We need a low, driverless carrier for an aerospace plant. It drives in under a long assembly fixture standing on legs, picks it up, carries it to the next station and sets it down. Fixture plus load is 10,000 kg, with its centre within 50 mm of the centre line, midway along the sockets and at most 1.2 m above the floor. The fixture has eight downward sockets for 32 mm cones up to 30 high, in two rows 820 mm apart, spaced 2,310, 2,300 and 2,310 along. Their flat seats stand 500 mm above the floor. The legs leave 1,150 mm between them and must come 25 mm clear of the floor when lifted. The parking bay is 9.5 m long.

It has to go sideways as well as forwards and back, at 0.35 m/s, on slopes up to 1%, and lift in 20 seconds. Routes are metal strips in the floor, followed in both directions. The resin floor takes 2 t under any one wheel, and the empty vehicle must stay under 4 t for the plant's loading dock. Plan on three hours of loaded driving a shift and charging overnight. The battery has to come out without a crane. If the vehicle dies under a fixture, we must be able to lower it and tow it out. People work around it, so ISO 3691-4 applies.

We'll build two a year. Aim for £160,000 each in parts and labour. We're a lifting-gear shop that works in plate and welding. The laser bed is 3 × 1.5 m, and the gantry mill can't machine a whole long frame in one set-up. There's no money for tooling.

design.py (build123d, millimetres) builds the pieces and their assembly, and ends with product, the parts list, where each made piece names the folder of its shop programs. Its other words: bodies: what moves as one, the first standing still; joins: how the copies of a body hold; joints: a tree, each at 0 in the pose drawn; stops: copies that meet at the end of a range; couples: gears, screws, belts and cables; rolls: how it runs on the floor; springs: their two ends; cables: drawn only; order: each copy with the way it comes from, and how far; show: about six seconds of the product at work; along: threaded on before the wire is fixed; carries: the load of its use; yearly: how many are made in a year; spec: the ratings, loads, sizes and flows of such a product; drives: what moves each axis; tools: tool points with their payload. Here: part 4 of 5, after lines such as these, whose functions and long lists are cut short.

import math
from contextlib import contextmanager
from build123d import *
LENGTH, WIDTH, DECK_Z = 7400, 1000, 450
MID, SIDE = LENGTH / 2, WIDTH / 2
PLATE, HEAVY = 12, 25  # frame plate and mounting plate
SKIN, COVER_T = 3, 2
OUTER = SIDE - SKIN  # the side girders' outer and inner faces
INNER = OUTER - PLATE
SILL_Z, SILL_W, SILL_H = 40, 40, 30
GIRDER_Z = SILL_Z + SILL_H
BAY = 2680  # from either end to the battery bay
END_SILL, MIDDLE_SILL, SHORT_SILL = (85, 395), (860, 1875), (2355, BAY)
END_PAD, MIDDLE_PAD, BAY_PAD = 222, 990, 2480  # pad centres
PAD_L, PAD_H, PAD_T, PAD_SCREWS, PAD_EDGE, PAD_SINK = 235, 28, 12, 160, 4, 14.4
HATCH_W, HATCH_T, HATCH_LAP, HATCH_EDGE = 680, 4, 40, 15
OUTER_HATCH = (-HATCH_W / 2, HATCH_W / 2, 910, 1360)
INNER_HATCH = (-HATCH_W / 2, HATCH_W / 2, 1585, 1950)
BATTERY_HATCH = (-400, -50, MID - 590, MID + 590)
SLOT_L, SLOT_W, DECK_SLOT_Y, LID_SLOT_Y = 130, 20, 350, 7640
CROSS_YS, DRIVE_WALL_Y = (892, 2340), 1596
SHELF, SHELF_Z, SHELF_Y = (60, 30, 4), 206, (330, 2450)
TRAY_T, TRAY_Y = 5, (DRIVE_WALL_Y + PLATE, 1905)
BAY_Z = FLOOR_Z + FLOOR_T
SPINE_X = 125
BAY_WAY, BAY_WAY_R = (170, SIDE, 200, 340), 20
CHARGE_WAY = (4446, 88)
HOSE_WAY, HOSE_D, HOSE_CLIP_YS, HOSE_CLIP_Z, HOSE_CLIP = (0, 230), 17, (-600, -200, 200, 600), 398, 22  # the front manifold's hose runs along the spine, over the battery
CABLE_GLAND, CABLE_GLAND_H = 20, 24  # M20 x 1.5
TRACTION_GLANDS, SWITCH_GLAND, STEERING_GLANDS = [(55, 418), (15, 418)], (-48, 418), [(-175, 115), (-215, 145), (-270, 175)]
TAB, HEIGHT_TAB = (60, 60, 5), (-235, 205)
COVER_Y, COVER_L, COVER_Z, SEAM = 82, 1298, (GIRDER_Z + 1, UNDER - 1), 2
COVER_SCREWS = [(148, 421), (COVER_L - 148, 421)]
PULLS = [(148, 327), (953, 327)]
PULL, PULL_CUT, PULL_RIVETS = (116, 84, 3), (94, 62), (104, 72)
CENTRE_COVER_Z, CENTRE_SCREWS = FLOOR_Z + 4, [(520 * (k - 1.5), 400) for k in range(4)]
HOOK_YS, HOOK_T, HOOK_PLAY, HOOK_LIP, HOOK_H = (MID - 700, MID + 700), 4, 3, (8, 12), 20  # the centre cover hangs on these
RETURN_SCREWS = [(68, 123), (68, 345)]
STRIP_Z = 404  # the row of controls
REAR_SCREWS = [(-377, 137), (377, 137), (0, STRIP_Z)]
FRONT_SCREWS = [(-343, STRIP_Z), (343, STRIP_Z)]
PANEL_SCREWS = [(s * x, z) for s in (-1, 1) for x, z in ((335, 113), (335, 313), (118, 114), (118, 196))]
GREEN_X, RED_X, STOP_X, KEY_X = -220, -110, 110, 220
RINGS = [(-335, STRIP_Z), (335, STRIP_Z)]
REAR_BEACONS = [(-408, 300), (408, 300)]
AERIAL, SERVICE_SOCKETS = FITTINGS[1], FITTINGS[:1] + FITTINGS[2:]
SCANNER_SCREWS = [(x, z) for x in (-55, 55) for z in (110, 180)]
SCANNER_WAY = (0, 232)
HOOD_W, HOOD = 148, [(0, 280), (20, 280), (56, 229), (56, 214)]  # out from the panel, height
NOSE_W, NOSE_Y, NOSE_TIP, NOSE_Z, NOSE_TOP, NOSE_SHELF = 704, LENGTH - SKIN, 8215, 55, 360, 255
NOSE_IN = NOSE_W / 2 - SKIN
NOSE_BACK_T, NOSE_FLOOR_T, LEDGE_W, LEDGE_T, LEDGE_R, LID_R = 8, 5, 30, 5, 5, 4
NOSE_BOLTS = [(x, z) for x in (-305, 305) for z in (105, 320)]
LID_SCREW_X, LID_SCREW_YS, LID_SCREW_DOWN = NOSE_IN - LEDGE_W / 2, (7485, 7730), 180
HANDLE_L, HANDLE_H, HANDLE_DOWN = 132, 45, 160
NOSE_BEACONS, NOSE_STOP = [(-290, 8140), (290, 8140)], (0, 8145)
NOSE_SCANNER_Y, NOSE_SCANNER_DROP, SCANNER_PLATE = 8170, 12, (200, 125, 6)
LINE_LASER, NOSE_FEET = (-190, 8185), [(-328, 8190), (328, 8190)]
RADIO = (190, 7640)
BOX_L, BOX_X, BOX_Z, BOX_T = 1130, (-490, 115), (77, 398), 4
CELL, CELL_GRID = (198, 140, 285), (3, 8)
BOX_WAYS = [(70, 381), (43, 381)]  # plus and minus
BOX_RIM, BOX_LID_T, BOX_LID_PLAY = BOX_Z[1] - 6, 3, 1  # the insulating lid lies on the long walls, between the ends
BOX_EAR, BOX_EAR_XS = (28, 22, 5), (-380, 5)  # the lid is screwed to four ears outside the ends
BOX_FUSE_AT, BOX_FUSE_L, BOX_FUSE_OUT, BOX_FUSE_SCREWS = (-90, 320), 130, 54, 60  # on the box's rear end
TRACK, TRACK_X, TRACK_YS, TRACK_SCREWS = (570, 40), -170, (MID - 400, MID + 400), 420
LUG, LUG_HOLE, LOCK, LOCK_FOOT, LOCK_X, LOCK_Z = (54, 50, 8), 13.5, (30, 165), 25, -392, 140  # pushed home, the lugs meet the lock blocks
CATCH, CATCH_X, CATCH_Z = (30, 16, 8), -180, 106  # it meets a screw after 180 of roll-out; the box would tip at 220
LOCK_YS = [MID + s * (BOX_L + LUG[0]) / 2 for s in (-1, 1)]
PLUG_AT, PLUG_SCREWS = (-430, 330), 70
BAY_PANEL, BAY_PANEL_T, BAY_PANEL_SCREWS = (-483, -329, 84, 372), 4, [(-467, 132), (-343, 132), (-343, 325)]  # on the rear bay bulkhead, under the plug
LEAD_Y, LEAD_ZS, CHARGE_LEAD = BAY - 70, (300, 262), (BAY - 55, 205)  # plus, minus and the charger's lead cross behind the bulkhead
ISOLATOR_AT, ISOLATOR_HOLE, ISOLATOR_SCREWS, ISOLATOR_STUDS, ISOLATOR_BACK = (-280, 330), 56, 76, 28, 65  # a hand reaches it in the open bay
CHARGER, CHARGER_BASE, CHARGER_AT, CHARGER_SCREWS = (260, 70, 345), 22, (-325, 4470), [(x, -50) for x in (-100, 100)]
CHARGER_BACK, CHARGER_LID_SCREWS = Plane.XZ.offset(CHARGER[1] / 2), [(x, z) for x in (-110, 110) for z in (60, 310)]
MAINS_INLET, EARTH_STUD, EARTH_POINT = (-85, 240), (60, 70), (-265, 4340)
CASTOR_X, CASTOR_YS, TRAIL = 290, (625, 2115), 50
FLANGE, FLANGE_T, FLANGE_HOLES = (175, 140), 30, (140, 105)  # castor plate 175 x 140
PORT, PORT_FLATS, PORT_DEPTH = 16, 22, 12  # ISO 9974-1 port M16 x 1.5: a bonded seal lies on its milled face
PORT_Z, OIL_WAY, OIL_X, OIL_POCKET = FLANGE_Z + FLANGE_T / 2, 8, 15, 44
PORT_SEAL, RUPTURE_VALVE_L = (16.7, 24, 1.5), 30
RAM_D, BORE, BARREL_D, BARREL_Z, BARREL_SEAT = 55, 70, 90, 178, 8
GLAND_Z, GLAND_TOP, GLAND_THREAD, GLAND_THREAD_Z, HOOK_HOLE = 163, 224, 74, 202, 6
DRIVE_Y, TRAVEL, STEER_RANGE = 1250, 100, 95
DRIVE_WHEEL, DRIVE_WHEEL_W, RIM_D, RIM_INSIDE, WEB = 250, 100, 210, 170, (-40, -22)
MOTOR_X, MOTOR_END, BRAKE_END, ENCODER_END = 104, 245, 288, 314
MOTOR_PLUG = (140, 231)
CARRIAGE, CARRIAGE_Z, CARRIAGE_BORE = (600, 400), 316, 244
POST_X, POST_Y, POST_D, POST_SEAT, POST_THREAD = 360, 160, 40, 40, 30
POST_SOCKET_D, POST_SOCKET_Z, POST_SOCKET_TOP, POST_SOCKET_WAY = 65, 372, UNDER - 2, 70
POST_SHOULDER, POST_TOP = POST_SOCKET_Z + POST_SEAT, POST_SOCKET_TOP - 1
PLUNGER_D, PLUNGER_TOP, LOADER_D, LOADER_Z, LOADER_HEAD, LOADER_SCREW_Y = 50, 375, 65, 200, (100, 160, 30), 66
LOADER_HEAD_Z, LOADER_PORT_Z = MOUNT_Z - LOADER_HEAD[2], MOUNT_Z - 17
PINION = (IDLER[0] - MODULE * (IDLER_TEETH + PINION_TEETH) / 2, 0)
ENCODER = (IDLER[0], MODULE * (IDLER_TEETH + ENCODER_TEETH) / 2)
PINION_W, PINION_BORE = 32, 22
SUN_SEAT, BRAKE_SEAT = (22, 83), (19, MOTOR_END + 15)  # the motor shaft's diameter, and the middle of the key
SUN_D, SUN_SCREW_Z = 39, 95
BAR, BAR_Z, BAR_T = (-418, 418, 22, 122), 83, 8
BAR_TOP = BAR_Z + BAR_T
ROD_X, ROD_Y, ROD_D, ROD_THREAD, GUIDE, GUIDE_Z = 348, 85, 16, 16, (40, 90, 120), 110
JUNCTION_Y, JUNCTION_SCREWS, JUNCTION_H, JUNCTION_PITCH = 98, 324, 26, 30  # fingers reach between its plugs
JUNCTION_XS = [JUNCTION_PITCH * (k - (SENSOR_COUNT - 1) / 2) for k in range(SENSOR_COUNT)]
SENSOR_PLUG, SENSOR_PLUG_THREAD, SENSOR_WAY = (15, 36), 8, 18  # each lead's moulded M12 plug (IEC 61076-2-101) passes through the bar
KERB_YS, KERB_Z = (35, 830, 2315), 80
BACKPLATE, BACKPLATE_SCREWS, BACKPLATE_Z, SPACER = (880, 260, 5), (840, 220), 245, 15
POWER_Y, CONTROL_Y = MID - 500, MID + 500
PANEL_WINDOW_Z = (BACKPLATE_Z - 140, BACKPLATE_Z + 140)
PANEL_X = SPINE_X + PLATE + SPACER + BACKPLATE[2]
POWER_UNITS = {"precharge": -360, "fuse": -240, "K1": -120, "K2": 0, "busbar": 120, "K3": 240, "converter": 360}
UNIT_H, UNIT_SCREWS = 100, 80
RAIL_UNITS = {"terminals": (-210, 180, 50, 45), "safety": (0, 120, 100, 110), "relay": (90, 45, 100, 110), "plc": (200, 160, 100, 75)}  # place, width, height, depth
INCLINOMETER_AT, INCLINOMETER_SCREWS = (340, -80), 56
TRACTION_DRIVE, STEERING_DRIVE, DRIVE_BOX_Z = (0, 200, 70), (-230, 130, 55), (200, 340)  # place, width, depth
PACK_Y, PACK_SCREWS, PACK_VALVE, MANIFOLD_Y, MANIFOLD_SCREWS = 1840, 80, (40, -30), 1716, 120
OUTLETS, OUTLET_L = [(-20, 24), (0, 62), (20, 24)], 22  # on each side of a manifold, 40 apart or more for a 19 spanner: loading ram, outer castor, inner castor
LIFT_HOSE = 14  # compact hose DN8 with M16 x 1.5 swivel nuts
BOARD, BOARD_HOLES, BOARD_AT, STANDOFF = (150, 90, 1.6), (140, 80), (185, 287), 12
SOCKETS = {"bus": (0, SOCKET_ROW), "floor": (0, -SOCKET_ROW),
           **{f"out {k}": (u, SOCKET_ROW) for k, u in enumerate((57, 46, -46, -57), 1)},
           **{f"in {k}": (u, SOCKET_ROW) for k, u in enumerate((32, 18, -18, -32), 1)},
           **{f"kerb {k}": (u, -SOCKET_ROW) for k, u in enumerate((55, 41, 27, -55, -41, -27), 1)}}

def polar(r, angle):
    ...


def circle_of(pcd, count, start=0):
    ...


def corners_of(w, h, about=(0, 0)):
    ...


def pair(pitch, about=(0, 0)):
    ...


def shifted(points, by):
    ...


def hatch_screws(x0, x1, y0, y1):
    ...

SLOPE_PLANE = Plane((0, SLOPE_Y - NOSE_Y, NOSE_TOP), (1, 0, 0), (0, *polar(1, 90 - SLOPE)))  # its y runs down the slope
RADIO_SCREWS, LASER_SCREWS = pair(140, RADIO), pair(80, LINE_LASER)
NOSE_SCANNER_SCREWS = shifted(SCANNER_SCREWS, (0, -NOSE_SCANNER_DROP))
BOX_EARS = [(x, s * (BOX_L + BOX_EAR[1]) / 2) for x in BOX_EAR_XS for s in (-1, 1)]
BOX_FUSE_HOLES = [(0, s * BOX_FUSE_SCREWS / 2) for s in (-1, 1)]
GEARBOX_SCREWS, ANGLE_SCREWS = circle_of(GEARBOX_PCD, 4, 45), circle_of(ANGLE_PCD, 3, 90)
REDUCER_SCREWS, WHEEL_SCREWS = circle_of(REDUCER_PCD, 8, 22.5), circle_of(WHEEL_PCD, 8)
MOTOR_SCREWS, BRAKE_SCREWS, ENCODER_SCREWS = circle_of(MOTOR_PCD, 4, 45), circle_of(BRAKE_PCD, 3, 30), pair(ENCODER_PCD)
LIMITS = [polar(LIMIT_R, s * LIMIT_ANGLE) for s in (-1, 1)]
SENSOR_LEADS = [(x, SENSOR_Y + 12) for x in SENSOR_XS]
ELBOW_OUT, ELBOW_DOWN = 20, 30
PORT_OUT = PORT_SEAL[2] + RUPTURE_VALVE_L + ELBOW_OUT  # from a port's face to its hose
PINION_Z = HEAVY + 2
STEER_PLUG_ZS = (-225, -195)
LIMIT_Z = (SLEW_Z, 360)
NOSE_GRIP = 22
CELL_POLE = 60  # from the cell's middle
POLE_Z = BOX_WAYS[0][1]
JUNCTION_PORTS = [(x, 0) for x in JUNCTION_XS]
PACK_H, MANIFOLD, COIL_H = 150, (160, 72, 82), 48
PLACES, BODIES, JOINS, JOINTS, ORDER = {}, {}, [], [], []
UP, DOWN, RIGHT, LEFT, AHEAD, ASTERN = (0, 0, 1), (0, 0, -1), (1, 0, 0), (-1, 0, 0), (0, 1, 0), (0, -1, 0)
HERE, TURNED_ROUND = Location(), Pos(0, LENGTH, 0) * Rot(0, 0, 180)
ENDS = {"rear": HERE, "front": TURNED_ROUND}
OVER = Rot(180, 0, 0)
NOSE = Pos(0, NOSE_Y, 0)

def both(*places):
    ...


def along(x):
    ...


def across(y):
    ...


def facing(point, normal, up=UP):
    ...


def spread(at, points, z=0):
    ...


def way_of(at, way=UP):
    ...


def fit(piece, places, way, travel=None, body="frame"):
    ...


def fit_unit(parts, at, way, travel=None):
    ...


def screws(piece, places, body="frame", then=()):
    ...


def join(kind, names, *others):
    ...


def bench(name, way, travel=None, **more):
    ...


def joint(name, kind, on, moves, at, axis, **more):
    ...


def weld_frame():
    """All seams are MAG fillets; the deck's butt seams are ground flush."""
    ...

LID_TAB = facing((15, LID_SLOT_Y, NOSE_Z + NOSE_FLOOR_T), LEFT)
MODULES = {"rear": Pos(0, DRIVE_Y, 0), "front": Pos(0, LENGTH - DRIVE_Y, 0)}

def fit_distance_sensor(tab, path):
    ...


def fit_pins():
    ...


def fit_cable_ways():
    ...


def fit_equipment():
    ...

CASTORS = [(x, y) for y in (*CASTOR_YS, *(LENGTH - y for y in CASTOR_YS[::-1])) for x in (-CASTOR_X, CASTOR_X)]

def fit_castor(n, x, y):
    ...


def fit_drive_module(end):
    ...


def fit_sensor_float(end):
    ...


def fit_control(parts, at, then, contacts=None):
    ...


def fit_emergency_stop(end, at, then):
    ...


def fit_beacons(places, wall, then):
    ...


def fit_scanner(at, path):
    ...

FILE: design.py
def fit_end_faces():
    for end, at in ENDS.items():
        fit(f"{end.title()} surround", [at], way_of(at, ASTERN), 100)
        screws("Button screw M6x12", spread(at * across(0), REAR_SCREWS if end == "rear" else FRONT_SCREWS))
        for s in (-1, 1):
            screws("Button screw M6x12", [at * facing((s * SIDE, y, z), (s, 0, 0)) for y, z in RETURN_SCREWS])
    rear, behind = across(0), [(0, 60, 0), (0, 0, -450)]
    with bench("rear panel", ASTERN, 50):  # it comes off from outside, with the scanner on it
        panel = fit("Rear panel", [across(SKIN)], ASTERN, 20)
        hood = fit("Scanner hood", [HERE], ASTERN, 20)
        join("weld", hood, *panel)  # TIG
        for x, way in ((-HOOD_W / 2, LEFT), (HOOD_W / 2 - COVER_T, RIGHT)):
            join("weld", fit("Hood cheek", [along(x)], way, 20), *hood, *panel)
        with bench("rear scanner", [(0, 0, -40), (0, -100, 0)]):
            fit("Scanner bracket", [HERE], ASTERN, 20)
            fit_scanner(Pos(0, -COVER_T, 0), [(0, -200, 0)])
        screws("Cap screw M6x16", [p * OVER for p in spread(across(SKIN), SCANNER_SCREWS)])
    screws("Button screw M6x12", spread(rear, PANEL_SCREWS))
    for piece, x in (("Green lamp", GREEN_X), ("Red lamp", RED_X)):
        fit_control([(piece + " body", "frame"), (piece + " lens", "frame")], rear * Pos(x, STRIP_Z), behind)
    fit_emergency_stop("rear", rear * Pos(STOP_X, STRIP_Z), behind)
    fit_control([("Key switch body", "frame"), ("Key", "key")], rear * Pos(KEY_X, STRIP_Z), behind, "Key contacts")
    joint("key", "hinge", "frame", "key", rear * Pos(KEY_X, STRIP_Z), ASTERN, range=[-45, 0])
    for at in spread(rear, RINGS):
        fit_unit([("Tow ring bolt", "frame"), ("Tow ring bail", "frame")], at, ASTERN, 60)  # the bail swings and swivels on its bolt
    fit_beacons(spread(rear, REAR_BEACONS), SKIN + PLATE, behind)
    fit("Service socket", spread(TURNED_ROUND * across(SKIN), SERVICE_SOCKETS), AHEAD, 40)
    fit("Aerial", spread(TURNED_ROUND * across(SKIN), [AERIAL]), AHEAD, 40)


def fit_nose():
    floor_top, under_shelf = NOSE_Z + NOSE_FLOOR_T, [(0, -300, 0), (0, 0, 350)]
    with bench("nose", AHEAD, 50):
        with bench("nose shell", UP, 20):  # TIG seams, dressed
            floor = fit("Nose floor", [NOSE * Pos(0, 0, NOSE_Z)], UP, 20)
            back = fit("Nose back", [across(NOSE_Y + NOSE_BACK_T)], ASTERN, 20)
            join("weld", back + fit("Scanner plate", [across(NOSE_SCANNER_Y)], UP, 20) + fit("Sensor tab", [LID_TAB], UP, 20), *floor)
            join("weld", front := fit("Nose front", [NOSE], AHEAD, 260), *floor)
            join("weld", top := fit("Nose top", [NOSE * Pos(0, 0, NOSE_TOP - SKIN)], UP, 20), *back)
            for s, x in ((-1, -NOSE_W / 2), (1, NOSE_IN)):
                join("weld", side := fit("Nose side", [NOSE * along(x)], (s, 0, 0), 20), *floor, *back, *front, *top)
                join("weld", fit("Lid ledge", [NOSE * Pos(s * LID_SCREW_X, 0, 0)], UP, 130), *side)
        fit_unit([("Line laser", "frame"), ("Line laser lens", "frame")], Pos(*LINE_LASER, NOSE_Z), DOWN, 30)
        fit("Corner sensor", spread(HERE, NOSE_FEET, NOSE_Z), DOWN, 30)
        screws("Cap screw M5x30", [p * OVER for p in spread(HERE, LASER_SCREWS + shifted(NOSE_FEET, (0, 8)), NOSE_Z - NOSE_GRIP)])
        fit("Radio receiver", [Pos(*RADIO, floor_top)], UP, 320)
        screws("Cap screw M5x10", spread(HERE, RADIO_SCREWS, floor_top + 4))
        fit_distance_sensor(LID_TAB, [(-30, 0, 0), (0, 0, 320)])
        fit_scanner(Pos(0, NOSE_SCANNER_Y, -NOSE_SCANNER_DROP) * Rot(0, 0, 180), [(0, 0, -260)])
        screws("Cap screw M6x16", spread(across(NOSE_SCANNER_Y), NOSE_SCANNER_SCREWS, SCANNER_PLATE[2]), then=under_shelf)
        fit_beacons(spread(HERE, NOSE_BEACONS, NOSE_SHELF), SKIN, under_shelf)
        fit_emergency_stop("front", Pos(*NOSE_STOP, NOSE_SHELF), under_shelf)
    screws("Cap screw M12x20", [p * OVER for p in spread(across(NOSE_Y + NOSE_BACK_T), NOSE_BOLTS)], then=[(0, 100, 0), (0, 0, 350)])
    slope = NOSE * SLOPE_PLANE.location
    with bench("lid", UP, 150):
        fit("Nose lid", [NOSE], UP, 20)
        fit("Lid handle", [slope * Pos(0, HANDLE_DOWN)], way_of(slope), 20)
        screws("Button screw M6x12", [p * OVER for p in spread(slope, pair(HANDLE_L, (0, HANDLE_DOWN)), -COVER_T)])
    screws("Button screw M5x8", spread(HERE, [p for y in LID_SCREW_YS for p in pair(2 * LID_SCREW_X, (0, y))], NOSE_TOP))
    screws("Button screw M5x8", spread(slope, pair(2 * LID_SCREW_X, (0, LID_SCREW_DOWN))))


CELLS = [(sum(BOX_X) / 2 + CELL[0] * (i - 1), MID + CELL[1] * (j - (CELL_GRID[1] - 1) / 2)) for i in range(CELL_GRID[0]) for j in range(CELL_GRID[1])]
PLUG = facing((PLUG_AT[0], BAY + BAY_PANEL_T, PLUG_AT[1]), AHEAD)


def fit_battery():
    out = [(0, 0, 30), (-700, 0, 0)]
    fit("Roller track", [Pos(TRACK_X, y, BAY_Z) for y in TRACK_YS], out)
    screws("Button screw M6x10", spread(HERE, [p for y in TRACK_YS for p in pair(TRACK_SCREWS, (TRACK_X, y))], BAY_Z + 3), then=out)
    with bench("charger", [(100, 0, 40), (0, -500, 0), (0, 0, 420)]):
        fit_unit([("Charger case", "frame"), ("Charger cover", "frame")], charger := Pos(*CHARGER_AT, BAY_Z), UP, 20)
        screws("Cap screw M4x30", spread(charger * CHARGER_BACK.location, CHARGER_LID_SCREWS))
    screws("Button screw M6x10", spread(charger, CHARGER_SCREWS, 3), then=out)
    fit("Earth lug", [earth := Pos(*EARTH_POINT, BAY_Z)], out)  # on bare metal
    screws("Cap screw M6x8", [earth * Pos(0, 0, 1.5)], then=out)
    fit("Isolator", [switch := facing((ISOLATOR_AT[0], BAY, ISOLATOR_AT[1]), AHEAD)], [(0, 120, 0), (-350, 0, 0)])
    screws("Cap screw M6x16", spread(switch, pair(ISOLATOR_SCREWS), 4), then=[(0, 100, 0), (-350, 0, 0)])
    fit("Bay panel", [across(BAY + BAY_PANEL_T)], [(0, 120, 0), (-200, 0, 0)])
    screws("Button screw M6x12", [facing((x, BAY + BAY_PANEL_T, z), AHEAD) for x, z in BAY_PANEL_SCREWS], then=[(0, 100, 0), (-200, 0, 0)])
    fit("Battery plug", [PLUG], [(0, 120, 0), (-200, 0, 0)])
    screws("Cap screw M6x16", spread(PLUG, pair(PLUG_SCREWS), 4), then=[(0, 100, 0), (-200, 0, 0)])
    with bench("battery", LEFT, 700):
        box = fit("Battery box", [Pos(0, MID, 0)], UP, 20)
        for y, lock, way in zip((MID - BOX_L / 2 + BOX_T, MID + BOX_L / 2), LOCK_YS, (ASTERN, AHEAD)):
            join("weld", end := fit("Battery box end", [across(y)], way, 20), *box)  # MAG, acid-tight
            join("weld", fit("Battery lug", [Pos(0, lock, LOCK_Z) * along(LOCK_X - LUG[2])], way, 20), *end)  # tacked with the box on its tracks
            join("weld", fit("Lid ear", spread(Pos(0, MID, BOX_RIM - BOX_EAR[2]), [p for p in BOX_EARS if p[1] * way[1] > 0]), way, 20), *end)
        join("weld", fit("Battery catch", [Pos(CATCH_X, 0, CATCH_Z) * across(MID - BOX_L / 2)], ASTERN, 20), "Battery box end-1")
        join("snap", fit("Grommet", spread(across(MID - BOX_L / 2 + BOX_T), BOX_WAYS), ASTERN, 20), "Battery box end-1")
        for cell in CELLS:
            join("rests", fit("Battery cell", [Pos(*cell, BOX_Z[0] + BOX_T)], UP, 340), *box)
        fit("Battery fuse", [fuse := across(MID - BOX_L / 2) * Pos(*BOX_FUSE_AT, 0)], ASTERN, 20)
        screws("Button screw M5x8", spread(fuse, BOX_FUSE_HOLES, 4))
        fit("Battery lid", [lid := Pos(0, MID, BOX_RIM)], UP, 20)
        screws("Button screw M5x8", spread(lid, BOX_EARS, BOX_LID_T))
    screws("Cap screw M10x40", [facing((LOCK_X + HEAVY / 2, LOCK_YS[0] - LOCK[0] / 2, CATCH_Z), ASTERN)])  # out only when a trolley takes the box
    fit("Hand screw", [facing((LOCK_X - LUG[2], y, LOCK_Z), LEFT) for y in LOCK_YS], LEFT, 30)


def fit_covers():
    pads = [facing((-SIDE, y, SILL_Z + SILL_H / 2), LEFT) for y in (END_PAD, MIDDLE_PAD, BAY_PAD, MID, LENGTH - BAY_PAD, LENGTH - MIDDLE_SILL[1] + MIDDLE_PAD - MIDDLE_SILL[0], LENGTH - END_PAD)]
    fit("Rubbing pad", pads, LEFT, 30)
    screws("Countersunk screw M6x25", [p for at in pads for p in spread(at, pair(PAD_SCREWS), PAD_T - 0.45)])
    for s in (-1, 1):
        middle, out, way = s * (OUTER + COVER_T / 2), s * (OUTER + COVER_T), (s, 0, 0)
        starts = [(COVER_Y, 1), (BAY, -1), (LENGTH - BAY, 1), (LENGTH - COVER_Y, -1)]
        fit("Side cover", [facing((middle, y, 0), (run, 0, 0)) * Pos(0, 0, -COVER_T / 2) for y, run in starts], way, 30)
        pulls = [facing((out, y + run * u, z), way) for y, run in starts for u, z in PULLS]
        fit("Recessed pull", pulls, way, 40)
        fit("Rivet", [p for at in pulls for p in spread(at, corners_of(*PULL_RIVETS), PULL[2])], way, 15)
        screws("Cover screw M6x10", [facing((out, y + run * u, z), way) for y, run in starts for u, z in COVER_SCREWS])
    with bench("centre cover", [(0, 0, HOOK_LIP[1] + 2), (40, 0, 0)], turn={"at": [OUTER, MID, CENTRE_COVER_Z], "axis": AHEAD, "angle": 2}):  # unscrewed, it leans out on its hooks, and its top edge is the grip
        cover = fit("Centre cover", [centre := Pos(0, MID, 0) * along(OUTER)], RIGHT, 30)
        join("weld", fit("Cover hook", [Pos(OUTER, 0, PANEL_WINDOW_Z[0]) * across(y + HOOK_T / 2) for y in HOOK_YS], LEFT, 20), *cover)  # TIG
    screws("Cover screw M6x10", spread(centre, CENTRE_SCREWS, COVER_T))
    for piece, outline, ends in (("Outer hatch", OUTER_HATCH, both), ("Inner hatch", INNER_HATCH, both), ("Battery hatch", BATTERY_HATCH, lambda *places: list(places))):
        fit(piece, ends(Pos(outline[0], outline[2], DECK_Z)), UP, 30)
        screws("Cover screw M6x10", ends(*spread(HERE, hatch_screws(*outline), DECK_Z + HATCH_T)))


BODIES["rear carriage"] = []
weld_frame()
fit_pins()
fit_cable_ways()
fit_equipment()
for number, castor in enumerate(CASTORS, 1):
    fit_castor(number, *castor)
for which in ENDS:
    fit_drive_module(which)
fit_end_faces()
for which in ENDS:
    fit_sensor_float(which)
fit_nose()
fit_battery()
fit_covers()


# ======== Cables and hoses

CABLES = []
RED_LEAD, ORANGE_LEAD, GREY_LEAD = "red rubber", "orange rubber", "grey rubber"
LANE = SHELF_Z + SHELF[2]


def cable(d, *runs, finish="black rubber"):
    """A run is a row of corners, tied to the frame or to the body that it names first; between two runs the cable hangs free."""
    through = []
    for run in runs:
        body, corners = (run[0], run[1:]) if isinstance(run[0], str) else ("frame", run)
        corners = [Vector(p) for p in corners]
        ways = [(b - a).normalized() for a, b in zip(corners, corners[1:])]
        points = [(corners[0], ways[0])]
        for p, a, b in zip(corners[1:], ways, ways[1:]):
            lead = 3.6 * d * math.tan(math.radians(a.get_angle(b) / 2)) + 2
            points += [(p - a * lead, a), (p + b * lead, b)]
        through += [[body, [round(v, 2) for v in p], [round(v, 4) for v in way]] for p, way in [*points, (corners[-1], ways[-1])]]
    CABLES.append({"d": d, "finish": finish, "through": through})


def at_end(end, *points):
    """The frame's two halves mirror each other."""
    return [(x, y if end == "rear" else LENGTH - y, z) for x, y, z in points]


def placed(at, *points):
    return [(at * Pos(*p)).position for p in points]


def socket(end, name, out):
    u, v = SOCKETS[name]
    return placed(ENDS[end], *[(BOARD_AT[0] - u, y, BOARD_AT[1] + v) for y in (SKIN + PLATE + STANDOFF + BOARD[2], out)])


def terminal(unit, side, out=60):
    """From a power unit's top (1) or bottom (-1) terminal."""
    return [(PANEL_X + 25, POWER_Y + POWER_UNITS[unit], BACKPLATE_Z + side * (UNIT_H / 2 + k)) for k in (0, out)]


def stud(column, row, x):
    return [(at, POWER_Y + POWER_UNITS["busbar"] + 18 * column, BACKPLATE_Z + 25 * row) for at in (PANEL_X + 56, x)]


def rail_terminal(unit, along_rail, side, out=35, tier=25):
    place, _, height, _ = RAIL_UNITS[unit]
    return [(PANEL_X + tier, CONTROL_Y + place + along_rail, BACKPLATE_Z + side * (height / 2 + k)) for k in (0, out)]

def wire_battery():
    rows = [[(x + s * CELL_POLE, y, POLE_Z) for x, y in CELLS[j::CELL_GRID[1]] for s in (-1, 1)][::2 * (j % 2) - 1] for j in range(CELL_GRID[1])]
    first, *poles, last = [Vector(p) for row in rows for p in row]
    for a, b in zip(poles[::2], poles[1::2]):
        rim = (b - a).normalized() * 12
        cable(14, [a + rim, b - rim])
    out, (x, z), plug = MID - BOX_L / 2 - BOX_FUSE_OUT, PLUG_AT, BAY + BAY_PANEL_T
    (plus, _), (minus, _) = BOX_WAYS
    (after, level), (before, _) = pair(BOX_FUSE_L, BOX_FUSE_AT)
    cable(14, [(plus, first.Y - 12, POLE_Z), (plus, out, POLE_Z), (before + 35, out, level), (before, out, level)], finish=RED_LEAD)
    cable(14, [(after, out, level), (after - 60, out, level), (x - 9, plug + 140, z), (x - 9, plug + 70, z)])
    cable(14, [last - Vector(0, 12, 0), last - Vector(0, 35, 0), (minus, last.Y - 90, POLE_Z), (minus, out - 60, POLE_Z), (x + 9, plug + 125, z), (x + 9, plug + 70, z)])
    (live, switched), studs, level = [p[0] for p in pair(ISOLATOR_STUDS, ISOLATOR_AT)], BAY - ISOLATOR_BACK, ISOLATOR_AT[1]
    high, low = LEAD_ZS
    cable(14, [(x - 9, plug, z), (x - 9, studs - 60, z), (live, studs - 60, level), (live, studs, level)], finish=RED_LEAD)
    cable(14, [(switched, studs, level), (switched, studs - 60, level), (-190, studs - 60, level), (-110, LEAD_Y, high), (260, LEAD_Y, high), (260, BAY + 40, high), (260, BAY + 160, 120),
               *terminal("fuse", -1, 75)[::-1]], finish=RED_LEAD)
    cable(14, [(x + 9, plug, z), (x + 9, LEAD_Y, z), (x + 90, LEAD_Y, low), (300, LEAD_Y, low), (300, BAY + 40, low), (300, BAY + 160, 120), (300, POWER_Y + POWER_UNITS["busbar"], 120), *terminal("busbar", -1, 75)[::-1]])
    for a, b, side in (("fuse", "K1", 1), ("K1", "K2", -1), ("K2", "busbar", 1)):
        cable(14, terminal(a, side) + terminal(b, side)[::-1], finish=RED_LEAD)
    y, z = CHARGE_WAY
    side = CHARGER_AT[0] + CHARGER[0] / 2
    cable(9, [(side, y, z - 6), (400, y, z - 6), (400, BAY + 260, z - 6), (345, BAY + 60, 238), (345, CHARGE_LEAD[0], 238), (140, *CHARGE_LEAD), (live, *CHARGE_LEAD), (live, CHARGE_LEAD[0], level - 7)], finish=RED_LEAD)
    cable(4, [(side, y + 8, z), (PANEL_X + 65, y + 8, z), *rail_terminal("safety", 10, -1, BACKPLATE_Z - 50 - z, 65)[::-1]], finish="yellow rubber")
    cable(9, [(side, y, z + 6), (380, y, z + 6), (380, POWER_Y + POWER_UNITS["busbar"] + 18, z + 6), *stud(1, -1, 380)[::-1]])
    x, y, z = EARTH_POINT[0], CHARGER_AT[1] - CHARGER[1] / 2 - 10, BAY_Z + EARTH_STUD[1]
    cable(5, [(x, y, z), (x, y - 30, z), (x, y - 30, BAY_Z + 3.2), (x, EARTH_POINT[1] + 20, BAY_Z + 3.2)], finish="#9ab81e rubber")


def wire_pump():
    plus, minus = terminal("K3", -1, 105), stud(-1, -1, 315)
    for k, (start, x, z, finish) in enumerate(((plus + [(335, *plus[1][1:])], 335, plus[1][2], RED_LEAD), (minus + [(315, minus[1][1], 100)], 315, 100, "black rubber"))):
        lane, y = 453 - 13 * k, PACK_Y - 12 + 24 * k
        cable(10, [*start, (x, BAY + 300, z), (lane, BAY + 120, LANE + 6), (lane, y, LANE + 6), (360, y, LANE + 6), (290, y, 155), (250, y, 155)], finish=finish)
    x, z = PACK_VALVE[0], GIRDER_Z + TRAY_T + PACK_H + 30
    cable(5, [(x, MANIFOLD_Y, GIRDER_Z + TRAY_T + MANIFOLD[2] + COIL_H), (x, MANIFOLD_Y, z), (x, PACK_Y + PACK_VALVE[1] - 14, z)], finish=GREY_LEAD)


def wire_panels():
    fuse = POWER_Y + POWER_UNITS["fuse"]
    cable(6, [(PANEL_X + 45, fuse, 280), (PANEL_X + 75, fuse, 280), (PANEL_X + 75, fuse, 400), *terminal("converter", 1, 105)[::-1]], finish=RED_LEAD)
    cable(6, [*stud(1, 0, 290), (290, POWER_Y + 300, 130), *terminal("converter", -1, 65)[::-1]])
    cable(10, [*stud(1, 1, 255), (255, POWER_Y + 170, 350), *terminal("K3", 1, 55)[::-1]], finish=RED_LEAD)
    x = PANEL_X + 25
    cable(8, [(x, POWER_Y + POWER_UNITS["converter"] + 33, BACKPLATE_Z), (x, CONTROL_Y + RAIL_UNITS["terminals"][0] - 90, BACKPLATE_Z)], finish=GREY_LEAD)
    for side in (-1, 1):
        start, y, z = terminal("precharge", side, 25), POWER_Y + POWER_UNITS["K2"] - 22, BACKPLATE_Z + 34 * side
        cable(5, [*start, (PANEL_X + 95, *start[1][1:]), (PANEL_X + 95, y, z), (PANEL_X + 45, y, z)], finish=RED_LEAD)
    for k, (unit, along_rail) in enumerate((("safety", -40), ("relay", 0), ("plc", -40))):
        cable(6, rail_terminal("terminals", 60 - 20 * k, -1, 60 + 15 * k) + rail_terminal(unit, along_rail, -1, 35 + 15 * k)[::-1], finish=GREY_LEAD)
    cable(6, rail_terminal("safety", 30, -1, 45, 45) + rail_terminal("plc", -50, -1, 45, 45)[::-1], finish=GREY_LEAD)
    cable(5, rail_terminal("safety", 35, -1, 25) + rail_terminal("relay", -14, -1, 25)[::-1], finish="yellow rubber")
    cable(5, rail_terminal("plc", -55, -1, 25) + rail_terminal("relay", 14, -1, 25)[::-1], finish=GREY_LEAD)
    u, v = INCLINOMETER_AT
    cable(4, [(PANEL_X + 16, CONTROL_Y + u - 20, BACKPLATE_Z + v), *rail_terminal("plc", 60, -1, -v - 50, 16)[::-1]], finish=GREY_LEAD)
    for k, (unit, source) in enumerate((("precharge", "safety"), ("K1", "safety"), ("K2", "safety"), ("K3", "plc"))):
        y, z = POWER_Y + POWER_UNITS[unit], 393 - 8 * k
        cable(5, [*rail_terminal(source, -37 - 8 * k, 1, z - 295), (270, y, z), (270, y, BACKPLATE_Z), (PANEL_X + 85, y, BACKPLATE_Z)], finish=GREY_LEAD)


def trunk(end, slot, unit, until):
    """From the control panel across to the left-hand cable way, and along it, six to a layer."""
    x, lane, z, cross, low = 390 - 10 * slot, -432 - 9 * (slot % 6), LANE + 4 + 10 * (slot // 6), 2480 + 12 * slot, BAY_WAY[3] - 10
    rear, front = (-12, 12) if unit == "relay" else (9 * slot - 30, 55 - 9 * slot)
    start = rail_terminal(unit, rear if end == "rear" else front, 1, 32 + 8 * slot, 75 if unit == "safety" and slot > 4 else 25)
    return [*start, (x, *start[1][1:]), *at_end(end, (x, BAY + 200, start[1][2]), (x, BAY + 60, low), (x, cross, low), (lane, cross, z), (lane, until, z))]


def wire_drive(end):
    carriage, fork, module = f"{end} carriage", f"{end} fork", MODULES[end]
    wall, grip, inward = DRIVE_WALL_Y + PLATE, DRIVE_WALL_Y - CABLE_GLAND_H, way_of(ENDS[end], AHEAD)[1]
    y, (low, high) = wall + 30, DRIVE_BOX_Z
    right, left = TRACTION_DRIVE[1] / 2, STEERING_DRIVE[0] + STEERING_DRIVE[1] / 2
    here = lambda *points: at_end(end, *points)
    cable(18, [*stud(-1, 0 if end == "rear" else 1, 470), *here((470, BAY + 200, LANE + 10), (470, y, LANE + 10), (right, y, LANE + 10))], finish=ORANGE_LEAD)
    cable(8, trunk(end, 1, "plc", y) + here((left - STEERING_DRIVE[1], y, LANE + 4)), finish=GREY_LEAD)
    cable(9, here((-right, y, low + 30), (left, y, low + 30)), finish=ORANGE_LEAD)
    cable(8, here((-right, y, high - 30), (left, y, high - 30)), finish=GREY_LEAD)
    # Beyond its gland each cable hangs in a loop with slack for the travel and the steering; the shortest curve is drawn
    for d, s, (x, z), finish in zip((12, 8), (1, -1), TRACTION_GLANDS, (ORANGE_LEAD, GREY_LEAD)):  # motor; brake and encoder
        side = DRIVE_Y + 11 * s
        cable(d, here((x, y + 20, high), (x, y + 20, z), (x, grip, z)),
              [fork, *here((20, side, 362), (20, side, 330), (76, side, MOTOR_PLUG[1]), (MOTOR_PLUG[0], side, MOTOR_PLUG[1]))], finish=finish)
    for d, (x, z), plug, finish in zip((9, 7), STEERING_GLANDS, STEER_PLUG_ZS, (ORANGE_LEAD, GREY_LEAD)):
        cable(d, here((x, y + 10, low), (x, y + 10, z), (x, grip, z)),
              [carriage, *here((PINION[0], DRIVE_Y + 60, CARRIAGE_Z + plug), (PINION[0], DRIVE_Y + 42, CARRIAGE_Z + plug))], finish=finish)
    x, z = STEERING_GLANDS[2]
    cable(6, trunk(end, 6, "safety", y + 22) + here((-400, y + 22, LANE + 14), (x - 70, y + 22, z), (x, y + 22, z), (x, grip, z)),
          [carriage, *placed(module, (ENCODER[0], ENCODER[1] + 25 * inward, 225), (*ENCODER, 225), (*ENCODER, CARRIAGE_Z - 62))], finish="yellow rubber")
    to_gland = lambda k, x, z: [(left - 10 - 8 * k, y + 6 * k, high), (left - 10 - 8 * k, y + 6 * k, z), (x, y + 6 * k, z), (x, grip, z)]
    lanes = shifted(circle_of(6, 3, 210), SWITCH_GLAND)
    for k, (x, out) in enumerate(LIMITS[::-1]):
        aside = x - 90 - 30 * k
        cable(4, here(*to_gland(k, *lanes[k])),
              [carriage, *here((aside, DRIVE_Y + out + 40, 410), (aside, DRIVE_Y + out, 410), (x, DRIVE_Y + out, 410), (x, DRIVE_Y + out, LIMIT_Z[1]))], finish=GREY_LEAD)
    x, out = HEIGHT_TAB[0] + 25, DRIVE_Y + HEIGHT_TAB[1] - TAB[2] - 10
    cable(4, here(*to_gland(2, *lanes[2])[:-1], (lanes[2][0], grip - 20, lanes[2][1]), (x + 25, out + 50, 420), (x + 25, out, 420), (x, out, 420)), finish=GREY_LEAD)


def plumb_lift(end):
    tray, here = GIRDER_Z + TRAY_T, lambda *points: at_end(end, *points)
    inlet, coil = tray + MANIFOLD[2] + 14, tray + MANIFOLD[2] + COIL_H
    lift_x, loader_x = CASTOR_X + FLANGE[0] / 2 + PORT_OUT, POST_X + LOADER_HEAD[0] / 2 + PORT_OUT
    ports = [(loader_x, DRIVE_Y, LOADER_PORT_Z), *[(lift_x, y, PORT_Z) for y in CASTOR_YS]]
    lanes = [(282, [(loader_x, MANIFOLD_Y - 100)]), (300, [(445, MANIFOLD_Y - 70), (445, CASTOR_YS[0] + 90)]), (300, [])]
    for s in (-1, 1):
        for (aside, up), (port_x, port_y, port_z), (z, lane) in zip(OUTLETS, ports, lanes):
            y = MANIFOLD_Y + aside
            run = [(MANIFOLD[0] / 2 + OUTLET_L, y, tray + up), (400, y, tray + up), (400, y, z), *[(*p, z) for p in lane], (port_x, port_y, z), (port_x, port_y, port_z - ELBOW_DOWN)]
            cable(LIFT_HOSE, here(*[(s * x, y, z) for x, y, z in run]))
    if end == "rear":
        cable(12, [(-25, PACK_Y + 20, tray + PACK_H), (-25, PACK_Y + 20, 280), (0, MANIFOLD_Y, 280), (0, MANIFOLD_Y, inlet)])
    else:
        x, z = HOSE_WAY
        half = [(x, CROSS_YS[1] - 100, z), (x, BAY + 110, z), (SPINE_X - HOSE_D / 2 - 1.2, BAY + 330, HOSE_CLIP_Z + HOSE_CLIP)]
        cable(HOSE_D, [(25, PACK_Y + 40, tray + PACK_H), (25, PACK_Y + 40, 305), *half, *here(*half[::-1], (0, MANIFOLD_Y, z), (0, MANIFOLD_Y, inlet))])
    cable(6, trunk(end, 0, "relay", MANIFOLD_Y + 40) + here((-120, MANIFOLD_Y + 40, coil + 30), (-50, MANIFOLD_Y, coil + 30), (-50, MANIFOLD_Y, coil)), finish=GREY_LEAD)
    cable(5, here((-39, MANIFOLD_Y - 14, coil - 15), (39, MANIFOLD_Y - 14, coil - 15)), finish=GREY_LEAD)


def wire_floor_sensors(end):
    at, body, top = ENDS[end], f"{end} float", BAR_TOP + JUNCTION_H + SENSOR_PLUG[1]
    for (x, y), port in zip(SENSOR_LEADS, JUNCTION_XS):
        way = [(x, y, 112), (x, 120, 112), (0.7 * x, 120, 112)] if abs(x) > ROD_X else [(x, y, top + 30)]
        cable(4, [body, *placed(at, (x, y, BAR_Z), *way, (port, JUNCTION_Y, top + 30), (port, JUNCTION_Y, top))], finish=GREY_LEAD)
    cable(8, socket(end, "floor", 90), [body, *placed(at, (60, JUNCTION_Y + 50, BAR_TOP + 13), (60, JUNCTION_Y + 18, BAR_TOP + 13))], finish=GREY_LEAD)
    for k, (s, y) in enumerate((s, y) for s in (-1, 1) for y in KERB_YS):
        x, z, lead = s * (INNER - 10), 240 + 6 * (k % 3), socket(end, f"kerb {k + 1}", 90 + 12 * (k % 3))
        way = [(x, y, 130), (s * 412, y, 190), (s * 412, y, z), (x, y - 70, z), (x, 300, z)] if y > SHELF_Y[0] else [(x, y, z)]
        cable(4, placed(at, (x, y, KERB_Z + 8), *way) + lead[::-1], finish=GREY_LEAD)


def wire_rear_face():
    back = SKIN + PLATE
    cable(8, trunk("rear", 2, "plc", 300) + socket("rear", "bus", 200)[::-1], finish=GREY_LEAD)
    cable(8, trunk("rear", 3, "safety", 280) + [(0, 170, SCANNER_WAY[1]), (0, -COVER_T - 4, SCANNER_WAY[1])])
    cable(6, trunk("rear", 4, "safety", 260) + [(STOP_X, 150, STRIP_Z), (STOP_X, 47, STRIP_Z)], finish="yellow rubber")
    cable(6, trunk("rear", 5, "terminals", 240) + [(KEY_X, 150, STRIP_Z), (KEY_X, 47, STRIP_Z)], finish=GREY_LEAD)
    for name, (x, z), y in (("out 1", REAR_BEACONS[0], 10), ("out 2", (GREEN_X, STRIP_Z), 42), ("out 3", (RED_X, STRIP_Z), 42), ("out 4", REAR_BEACONS[1], 10)):
        out = back + 80 + 6 * int(name[-1])
        cable(4, socket("rear", name, out) + [(x, out, z), (x, y, z)], finish=GREY_LEAD)
    y = DECK_SLOT_Y - TAB[0] / 2 + 5
    cable(4, socket("rear", "in 2", 130) + [(0, y - 20, 350), (0, y - 20, 415), (0, y, 415)], finish=GREY_LEAD)


def wire_nose():
    def through_wall(k):
        x, z = shifted([polar(13, 40 * k)], SCANNER_WAY)[0]
        return [(x, LENGTH - 110, z), (x, NOSE_Y + 50, z)]

    floor, shelf = NOSE_Z + NOSE_FLOOR_T, NOSE_SHELF - SKIN
    cable(8, trunk("front", 2, "plc", 300) + socket("front", "bus", 200)[::-1], finish=GREY_LEAD)
    cable(8, trunk("front", 3, "safety", 280) + [(13, LENGTH - 170, SCANNER_WAY[1]), (13, NOSE_Y + 50, SCANNER_WAY[1]), (22, NOSE_SCANNER_Y - 100, 228 - NOSE_SCANNER_DROP), (22, NOSE_SCANNER_Y + 4, 228 - NOSE_SCANNER_DROP)])
    cable(6, trunk("front", 4, "safety", 260) + through_wall(6) + [(0, NOSE_STOP[1] - 100, 175), (*NOSE_STOP, 175), (*NOSE_STOP, NOSE_SHELF - 47)], finish="yellow rubber")
    cable(6, trunk("front", 5, "safety", 170) + through_wall(8) + [(RADIO[0], RADIO[1] - 130, floor + 30), (RADIO[0], RADIO[1] - 80, floor + 30)], finish="yellow rubber")
    leads = [("out 1", 1, NOSE_BEACONS[1], shelf - 60, NOSE_SHELF - 10), ("out 4", 4, NOSE_BEACONS[0], shelf - 60, NOSE_SHELF - 10),
             ("in 1", 2, shifted(NOSE_FEET, (0, -8))[1], floor + 40, NOSE_Z), ("in 4", 5, shifted(NOSE_FEET, (0, -8))[0], floor + 40, NOSE_Z), ("in 3", 3, LINE_LASER, floor + 40, NOSE_Z)]
    for name, k, spot, z, end in leads:
        cable(4, socket("front", name, 110) + through_wall(k) + [(*spot, z), (*spot, end)], finish=GREY_LEAD)
    cable(4, socket("front", "in 2", 110) + through_wall(7) + [(0, LID_SLOT_Y - 80, floor + 30), (0, LID_SLOT_Y - TAB[0] / 2 + 5, floor + 30)], finish=GREY_LEAD)
    y, ports = LENGTH - SKIN - 20, [(-x, z) for x, z in SERVICE_SOCKETS]
    cable(4, [(0, y, AERIAL[1]), (0, y - 22, AERIAL[1]), (0, y - 37, SCANNER_WAY[1]), (0, NOSE_Y + 80, SCANNER_WAY[1]), (RADIO[0] + 30, RADIO[1] - 130, floor + 30), (RADIO[0] + 30, RADIO[1] - 80, floor + 30)])
    cable(4, socket("front", "out 2", 100) + [(ports[0][0] + 3, LENGTH - 100, ports[0][1]), (ports[0][0] + 3, y, ports[0][1])], finish=GREY_LEAD)
    for (a, z), (b, _) in zip(ports, ports[1:]):
        cable(4, [(a - 3, y, z), (a - 3, y - 45, z), (b + 3, y - 45, z), (b + 3, y, z)], finish=GREY_LEAD)


# Supply rails
#   48 V, 400 Ah battery > 250 A fuse on its box > plug (320 A) > isolator > 200 A fuse > K1 > K2 > busbar, in 50 mm2; the minus goes straight to the busbar's other pole.
#   Precharge: K1 closes, the precharge unit fills the drives' capacitors through 10 ohm across K2 (5 A), and after 1 s K2 closes.
#   Charger, 50 A: plus to a 63 A fuse on the isolator's battery stud, so it charges with the vehicle off; minus to the busbar; its case is earthed to the frame in 6 mm2.
#     Its mains-present contact goes to the safety controller (yellow), which keeps K1 and K2 open while the lead is plugged in (EN 1175).
#   48 V, switched and fused at the busbar: each end's traction drive (2 x 16 mm2, 47 A, 120 A peak) > its steering drive (2 x 4 mm2, 30 A peak); K3 > pump motor (16 mm2, 52 A), minus back to the busbar.
#   24 V, 20 A: fuse > converter > terminal row > safety controller, valve relay, PLC and, in the bus cables, input boards, drives' logic, scanners and radio. 5 V, 50 mA: on each input board.
#     One contact of the key switch works the converter's remote input, the other the safety controller: with the key out, all 24 V is off and K1 and K2 are open.
# Oil, 3.1 l a lift, in DN8 hoses; relief at 60 bar, test at 90
#   A centred 10 t stands on 32 bar and rises on 37. At the worst, crabbing with the load 50 off centre, the short side stands on 43 bar (16.6 kN a cylinder) and rises on 49, 54 before its valve.
#   Up: tank > pump > check valve > a hose to each manifold > proportional valve > load-holding valve > the two cylinders and the loading ram of that corner, each behind a rupture valve in its port.
#   Down: the load-holding valves and the pack's lowering valve open, and the body's weight (4.5 bar at the least) drives the oil back through the proportional valves, which meter both ways.
#   The rupture valves shut at 45 l/min: a 5 mm step at full speed drives out 30 at most, a torn hose 60 or more under the full load.
#   The PLC trims the four corners by the inclinometer and the two ride-height sensors. By the four pressure sensors it refuses a load over 11 t, or more than 50 mm off the centre line.
#     It weighs only after 0.5 m of travel with both steering encoders within 5 degrees of straight, when all castors trail lengthwise, and takes the mean of 3 mm up and 3 mm down, which cancels friction.
#   The load's centre lies 1.2 m above the floor at most: crabbing 50 off centre, the drives' 16 kN peak then tips with 15.6 kN m against 18.8.
#   Without power, each valve opens by its hand override, and each traction brake by its latching lever.
# Each end
#   Traction motor: traction drive, orange 3 x 6 mm2; its brake (24 V, 1 A) and encoder: the same drive, grey; both go down through the ring gear.
#   Steering motor: steering drive, orange 3 x 1.5 mm2; its brake and encoder, two limit switches and the ride-height sensor: the same drive, grey.
#   Angle encoder: safety controller, yellow, which hands the angle on to the PLC.
#   Drives: CANopen from the PLC, and safe torque off and safely limited speed from the safety controller, in one grey cable.
#   Valve coils (24 V, 1.2 A each): fed only through the valve relay's two contacts in series, with CANopen from the PLC for valves and pressure sensors in the same cable; the rear one goes on to the lowering valve.
#   Scanner: safety controller, black. Stop button: two channels of the safety controller, yellow.
#   Ten floor sensors (through the junction box), six kerb sensors and the load sensor under the slot: input board; beacons: its outputs. Board: RS-485 to the PLC.
# Rear only: two lamps, on the input board. Front only: line laser, corner sensors and service sockets, on the input board; radio, on the safety controller (yellow), with a coaxial lead to its aerial outside.
# The scanners don't see the flanks. With either wheel over 15 degrees from straight, the safety controller gives torque only while the radio's enabling switch is held, and holds the speed to 0.1 m/s.
#   It closes the valve relay likewise only while that switch is held, so the body sinks, at 5 mm/s, only under the eyes of an operator who sees both sills.
# A stop button or a scanner field makes the safety controller drop K1, K2, torque and the valve relay: the spring brakes close, and the valves shut whatever the PLC does. K3 is a PLC output.
wire_battery()
wire_panels()
wire_pump()
for which in ENDS:
    wire_drive(which)
    plumb_lift(which)
    wire_floor_sensors(which)
wire_rear_face()
wire_nose()

# ======== What the pieces are made of

YELLOW, RED = "#e2b00c paint", "#a8140e paint"
S355, S235 = "structural steel S355", "mild steel S235"
PIECES = {}


def made(material, finish, *names, **more):
    PIECES.update({name: {"folder": name.lower().replace(" ", "_"), "material": material, "finish": finish, **more} for name in names})


def bought(what, *parts):
    """Each part: name, material, finish, grams and, if it has any, its threads."""
    for name, material, finish, grams, *threads in parts:
        PIECES[name] = {"bought": what, "material": material, "finish": finish, "grams": grams, **({"threads": sum(threads, [])} if threads else {})}


def thread(d, z0, z1, points=((0, 0),), male=False, pitch=None, plane=Plane.XY):
    pitch = pitch or {3: 0.5, 4: 0.7, 5: 0.8, 6: 1, 8: 1.25, 10: 1.5, 12: 1.75, 16: 2, 24: 3}[d]
    return [{"male": male, "d": d, "pitch": pitch, "from": list(plane.from_local_coords((x, y, z0))), "to": list(plane.from_local_coords((x, y, z1)))} for x, y in points]


made(S355, YELLOW, "Rear deck", "Centre deck", "Front deck", "Side girder", "Centre girder", "Spine", "Rear bulkhead", "Front bulkhead", "Cross bulkhead", "Drive bulkhead",
     "Rear bay bulkhead", "Front bay bulkhead", "Castor plate", "Castor rib", "Post plate", "Pin boss", "Pin rib", "Ring boss", "Guide block", "End sill", "Middle sill", "Short sill", "Bay sill", "Bay chord", "Fish plate",
     "Bay floor", "Lock block", "Battery guide")
made(S355, "blackened steel", "Post socket", threads=thread(24, POST_SHOULDER, POST_SOCKET_TOP, pitch=2))
made(S235, YELLOW, "Equipment tray", "Cable shelf", "Sensor tab", "Outer hatch", "Inner hatch", "Battery hatch", "Side cover", "Centre cover", "Rear panel", "Scanner bracket",
     "Scanner hood", "Hood cheek", "Battery box", "Battery box end", "Battery lug", "Battery catch", "Lid ear", "Bay panel", "Cover hook", "Gear guard")
made(S235, RED, "Rear surround", "Front surround", "Nose side", "Nose front", "Nose back", "Nose top", "Nose floor", "Scanner plate", "Lid ledge", "Nose lid")
made(S355, "dark grey paint", "Cylinder flange", "Castor hub", "Carriage plate", "Carriage end", "Carriage rib", "Spring pot", "Pot floor", "Guide sleeve", "Stop peg", "Fork top", "Fork cheek",
     "Fork gusset", "Wheel rim", "Sensor bar")
made(S355, "dark grey paint", "Cylinder barrel", threads=thread(GLAND_THREAD, BARREL_Z, GLAND_THREAD_Z, pitch=2))
made("steel C45", "blackened steel", "Cylinder gland", threads=thread(GLAND_THREAD, BARREL_Z + 4, GLAND_THREAD_Z - 1, male=True, pitch=2))
made("alloy steel 42CrMo4", "chrome", "Lift piston")  # the bar comes quenched and tempered to 30 HRC
made("alloy steel 42CrMo4", "zinc steel", "Locating pin")
made("alloy steel 42CrMo4", "blackened steel", "Castor axle", "Ring gear", "Idler gear", "Steering pinion", "Idler pin")
made("hardened shaft steel", "ground steel", "Guide post", threads=thread(24, POST_SHOULDER + 4, POST_TOP, male=True, pitch=2))
made("stainless steel 303", "stainless steel", "Float rod")
made(S355, "zinc steel", "Stop washer", "Tyre ring")
made("spring steel", "blue paint", "Drive spring")
made("acetal (POM)", "white plastic", "Encoder gear")
made("HDPE", "white plastic", "Rubbing pad")
made(S235, "zinc steel", "Power backplate", "Control backplate")
made("FR4", "green plastic", "Input board")
made("PP V0", "black plastic", "Battery lid")

STANDARDS = {"Cap": "ISO4762", "Button": "ISO7380", "Cover": "ISO7380", "Countersunk": "ISO10642", "Hexagon": "ISO4017", "Set": "ISO4026"}
PIECES.update({name: {"bought": f"{STANDARDS[name.split()[0]]} {name.split()[-1]}"} for name in PLACES if name.split()[0] in STANDARDS and "x" in name.split()[-1]})
PIECES["Cover screw M6x10"]["finish"] = "brass"  # yellow passivated
PIECES["Button screw M6x12"]["finish"] = PIECES["Button screw M5x8"]["finish"] = PIECES["Countersunk screw M6x25"]["finish"] = "zinc steel"
PIECES.update({"Rivet": {"bought": "RIVET 3x5", "finish": "blackened steel"}, "Switch nut": {"bought": "ISO4035 M12x1"}, "Beacon nut": {"bought": "ISO4035 M16x1.5"}})

STEEL, BEARING_STEEL, BLACK, GREY, TEAL = "steel", "bearing steel 100Cr6", "black plastic", "grey plastic", "#1d9c8a plastic"
bought("large washer 6.6 x 28 x 3", ("Pinion washer", STEEL, "zinc steel", 14))
bought("spacer sleeve 8.4 x 18 x 15", ("Spacer", "aluminium", "aluminium", 8))
bought("male-female hexagon standoff M3 x 12 + 6, brass", ("Board standoff", "brass", "brass", 2.5, thread(3, 0, -6, male=True), thread(3, STANDOFF, STANDOFF - 7)))
bought("parallel key DIN 6885 A 6 x 6 x 28", ("Pinion key", STEEL, "steel", 7.5))
bought("parallel key DIN 6885 A 6 x 6 x 20", ("Motor key", STEEL, "steel", 5.3))
bought("shaft circlip DIN 471 30 x 1.5, groove 28.6 x 1.6", ("Circlip", "spring steel", "blackened spring steel", 3.3))
bought("slotted spring pin ISO 8752 4 x 30, heavy duty, 11.24 kN", ("Spring pin", "spring steel", "blackened spring steel", 1.9))
bought("wrapped composite bush 55 x 60 x 30", ("Gland bush", "steel strip with bronze and PTFE lining", "bronze", 102))
bought("wrapped composite bush 40 x 44 x 40", ("Post bush", "steel strip with bronze and PTFE lining", "bronze", 79))
bought("wrapped composite bush 16 x 18 x 20", ("Float bush", "steel strip with bronze and PTFE lining", "bronze", 8))
bought("flanged composite bush 25 x 28 x 11.5", ("Idler bush", "steel strip with bronze and PTFE lining", "bronze", 15))
bought("taper roller bearing 30209, 45 x 85 x 20.75", ("Upper cup", BEARING_STEEL, "ground steel", 150), ("Upper cone", BEARING_STEEL, "ground steel", 325))
bought("taper roller bearing 30206, 30 x 62 x 17.25", ("Lower cup", BEARING_STEEL, "ground steel", 76), ("Lower cone", BEARING_STEEL, "ground steel", 154))
bought("self-locking bearing nut KM5, M25 x 1.5", ("Kingpin nut", STEEL, "blackened steel", 28, thread(25, 0, 7, pitch=1.5)))
bought("sealing cap 62 x 6, rubber-coated", ("Hub cap", "rubber NBR", "black rubber", 35))
bought("radial shaft seal 55 x 85 x 8", ("Hub seal", "rubber NBR", "black rubber", 40))
bought("hydraulic piston seal 70 x 60 x 7, NBR u-cup, 160 bar", ("Piston seal", "rubber NBR", "black rubber", 7))
bought("sintered breather M5", ("Breather", "brass", "brass", 2, thread(5, 0, -5, male=True)))
bought("rod wiper 55 x 63 x 5", ("Wiper", "rubber NBR", "black rubber", 5))
bought("split piston guide ring clip 70 x 65 x 25", ("Guide ring", "acetal (POM)", "#8a5a2b plastic", 18))
bought("adjustable hydraulic elbow fitting M16 x 1.5, 315 bar", ("Port elbow", STEEL, "zinc steel", 100, thread(PORT, 0, -PORT_DEPTH, male=True, pitch=1.5)))
bought("bonded seal M16, 16.7 x 24 x 1.5, nitrile, 400 bar", ("Bonded seal", STEEL, "zinc steel", 2))
bought("hose rupture valve M16 x 1.5, male and female, 350 bar, shuts at 45 l/min outward",
       ("Rupture valve", STEEL, "zinc steel", 75, thread(PORT, 0, -PORT_DEPTH, male=True, pitch=1.5), thread(PORT, RUPTURE_VALVE_L, RUPTURE_VALVE_L - PORT_DEPTH - 2, pitch=1.5)))
bought("hydraulic plunger cylinder 50 x 110 stroke, head flange, captive ball foot, 160 bar, port M16 x 1.5",
       ("Loading ram body", STEEL, "black paint", 5600, thread(PORT, 0, -PORT_DEPTH - 2, [(0, LOADER_PORT_Z)], pitch=1.5, plane=Plane.YZ.offset(LOADER_HEAD[0] / 2))),
       ("Loading ram plunger", STEEL, "chrome", 2850), ("Loading ram foot", STEEL, "blackened steel", 150))
bought("P-clip 17 x 15 for M6", ("Hose clip", STEEL, "zinc steel", 12))
bought("polyurethane wheel 200 x 60, crowned, bore 30, ball-bearing, cast iron, 1200 kg", ("Load wheel centre", "cast iron", "grey paint", 3700),
       ("Load wheel tread", "polyurethane", "#c8641e plastic", 470), ("Load wheel bearings", BEARING_STEEL, "steel", 470))
bought("press-on polyurethane tyre 250 x 100 x 210 on a steel band, 1900 kg", ("Drive tyre", "polyurethane", "#c8641e plastic", 4000))  # tread and band are drawn as one
bought("rubber bump stop 66 x 39 x 27", ("Buffer", "rubber", "black rubber", 70))
bought("sealed bolted crossed roller bearing 160 x 295 x 35, static 173 kN", ("Slewing outer ring", BEARING_STEEL, "ground steel", 6546), ("Slewing inner ring", BEARING_STEEL, "ground steel", 4854))
bought("planetary wheel reducer 100:1, 1000 N m, output on two taper roller bearings with lip seal", ("Reducer housing", STEEL, "black paint", 11000, thread(8, MOTOR_X, MOTOR_X - 18, MOTOR_SCREWS)),
       ("Reducer output", STEEL, "steel", 5200, thread(10, WEB[1], -7, WHEEL_SCREWS)), ("Reducer sun", STEEL, "steel", 320, thread(4, -SUN_D / 2, -SUN_SEAT[0] / 2, [(0, SUN_SCREW_Z)], plane=Plane.YZ)))
bought("brushless servo motor 48 V 1.5 kW, 3000 rpm, 4.8 N m, 130 flange", ("Traction stator", "aluminium", "#c8401c paint", 6200, thread(5, MOTOR_END, MOTOR_END - 14, BRAKE_SCREWS)),
       ("Traction rotor", STEEL, "steel", 2700))
bought("spring-applied brake 5 N m, 24 V 25 W, bore 19, with latching hand release", ("Brake body", STEEL, "black paint", 1900, thread(3, BRAKE_END, BRAKE_END - 10, ENCODER_SCREWS)), ("Brake disc", STEEL, "steel", 250))
bought("hollow-shaft sine-cosine safety encoder 58 mm, 2048 lines, PL d, 5 V", ("Motor encoder case", "aluminium", "aluminium", 130), ("Motor encoder disc", "aluminium", "aluminium", 20))
bought("planetary gear motor 48 V 400 W, 150:1, 20 rpm, 150 N m, with brake and encoder", ("Steering motor case", STEEL, "black paint", 6200, thread(6, 0, -16, GEARBOX_SCREWS)),
       ("Steering motor output", STEEL, "steel", 300, thread(6, PINION_Z + PINION_W - 1, PINION_Z + PINION_W - 19)))
bought("absolute multi-turn safety encoder 46 mm, CANopen Safety, PL d, 24 V", ("Angle encoder case", "aluminium", "blue paint", 180, thread(4, 0, -9, ANGLE_SCREWS)), ("Angle encoder shaft", STEEL, "steel", 40))
bought("inductive limit switch M12 x 1, 24 V", ("Limit switch", "brass", "chrome", 35, thread(12, LIMIT_Z[0] + 6, LIMIT_Z[1] - 6, male=True, pitch=1)))
bought("laser distance sensor 24 V 1 W", ("Distance sensor", "ABS", "blue plastic", 70))
bought("inductive proximity sensor 40 x 40, 24 V, range 50 mm", ("Floor sensor", "PBT", TEAL, 130, thread(8, BAR_Z, BAR_Z - 15, [(0, -8)])))
bought("inductive proximity sensor 32 x 20, 24 V", ("Kerb sensor", "PBT", "#5aa39c plastic", 60))
bought("inductive proximity sensor 36 x 36, 24 V", ("Corner sensor", "PBT", "#5aa39c plastic", 70))
bought("laser line sensor 24 V 3 W", ("Line laser", "aluminium", "black paint", 217), ("Line laser lens", "PC", "red plastic", 3))
bought("sensor junction box, 10 x M12 at 30 pitch, 24 V", ("Junction box", "PA6", BLACK, 380, thread(12, JUNCTION_H, JUNCTION_H - SENSOR_PLUG_THREAD - 2, JUNCTION_PORTS, pitch=1)))
bought("circular cable plug M12 A, 4 pins, straight, moulded on its lead", ("Sensor plug", "TPU", BLACK, 12, thread(12, 0, -SENSOR_PLUG_THREAD, male=True, pitch=1)))
bought("light swivel castor 63, plate 60 x 60, 83 high, 60 kg", ("Float castor plate", STEEL, "zinc steel", 100), ("Float castor fork", STEEL, "zinc steel", 110), ("Float castor wheel", "PA6", BLACK, 70))
bought("safety laser scanner 24 V 19 W, 190 degrees, type 3", ("Scanner housing", "aluminium", "#e8bc10 paint", 2600, thread(6, 0, -16, SCANNER_SCREWS, plane=Plane.XZ.offset(16))),
       ("Scanner optics", "PC", BLACK, 680), ("Scanner display", "PC", GREY, 10))
bought("amber LED beacon 24 V 3 W, 80 mm, stem M16", ("Beacon base", "PC", "white plastic", 110, thread(16, 0, -26, male=True, pitch=1.5)), ("Beacon lens", "PC", "#f06a10 plastic", 50))
bought("swivel load ring M24, 4 t", ("Tow ring bolt", STEEL, "zinc steel", 600, thread(24, 0, -42, male=True)), ("Tow ring bail", STEEL, "#b5dc3c paint", 380))
PANEL_THREAD = thread(22, 0, -12, male=True, pitch=1.5)
bought("signal lamp 22 mm, LED, 24 V, green", ("Green lamp body", "PA6", BLACK, 14, PANEL_THREAD), ("Green lamp lens", "PC", "#35e070 plastic", 6))
bought("signal lamp 22 mm, LED, 24 V, red", ("Red lamp body", "PA6", BLACK, 14, PANEL_THREAD), ("Red lamp lens", "PC", "#70100e plastic", 6))
bought("panel nut M22 x 1.5", ("Panel nut", "PA6", GREY, 3, thread(22, -SKIN, -SKIN - 6, pitch=1.5)))
bought("emergency stop switch 22 mm on a yellow disc, twist release, 2 NC", ("Stop body", "PA6", "yellow plastic", 18, PANEL_THREAD), ("Stop head", "PA6", "red plastic", 14), ("Stop contacts", "PA6", GREY, 28))
bought("panel key switch 22 mm, 2 positions, maintained, 2 NO", ("Key switch body", "PA6", BLACK, 12, PANEL_THREAD), ("Key", STEEL, "blackened steel", 30), ("Key contacts", "PA6", GREY, 28))
bought("panel service socket M16, 24 V", ("Service socket", "brass", "blackened steel", 30, thread(16, 0, -20, male=True, pitch=1.5)))
bought("panel aerial 2.4 GHz, stem M16, with coaxial lead", ("Aerial", "ABS", "#b8c4c2 plastic", 30, thread(16, 0, -20, male=True, pitch=1.5)))
bought("recessed pull 116 x 84", ("Recessed pull", "PA6", BLACK, 60))
bought("bridge handle 132, M6", ("Lid handle", "PA6-GF30", BLACK, 70, thread(6, 0, 13, pair(HANDLE_L))))
bought("sealed gel lead-acid traction cell 2 V 400 Ah, no topping up, with insulated connectors", ("Battery cell", "PP", "#3b3f44 plastic", 22000))
bought("cable grommet 14 x 20, for a 4 mm wall", ("Grommet", "rubber EPDM", "black rubber", 2))
bought("edge grommet 112 x 120, for a 2 mm wall", ("Guard grommet", "rubber EPDM", "black rubber", 14))
bought("flanged cable bush 38 x 44 x 12", ("Wall bush", "rubber EPDM", "black rubber", 8))
bought("cable gland M20 x 1.5, nickel-plated, for one cable of 6 to 13 mm or, with a three-hole seal, three of 4", ("Cable gland", "brass", "chrome", 38, thread(CABLE_GLAND, 0, -7, male=True, pitch=1.5)))

bought("crimp lug 6 mm2 for M6", ("Earth lug", "copper", "zinc steel", 4))
bought("roller track 570 x 40, 400 kg", ("Roller track", STEEL, "zinc steel", 1700))
bought("star knob screw M10 x 25", ("Hand screw", "PA6", "#8c1410 plastic", 55, thread(10, 0, -25, male=True)))
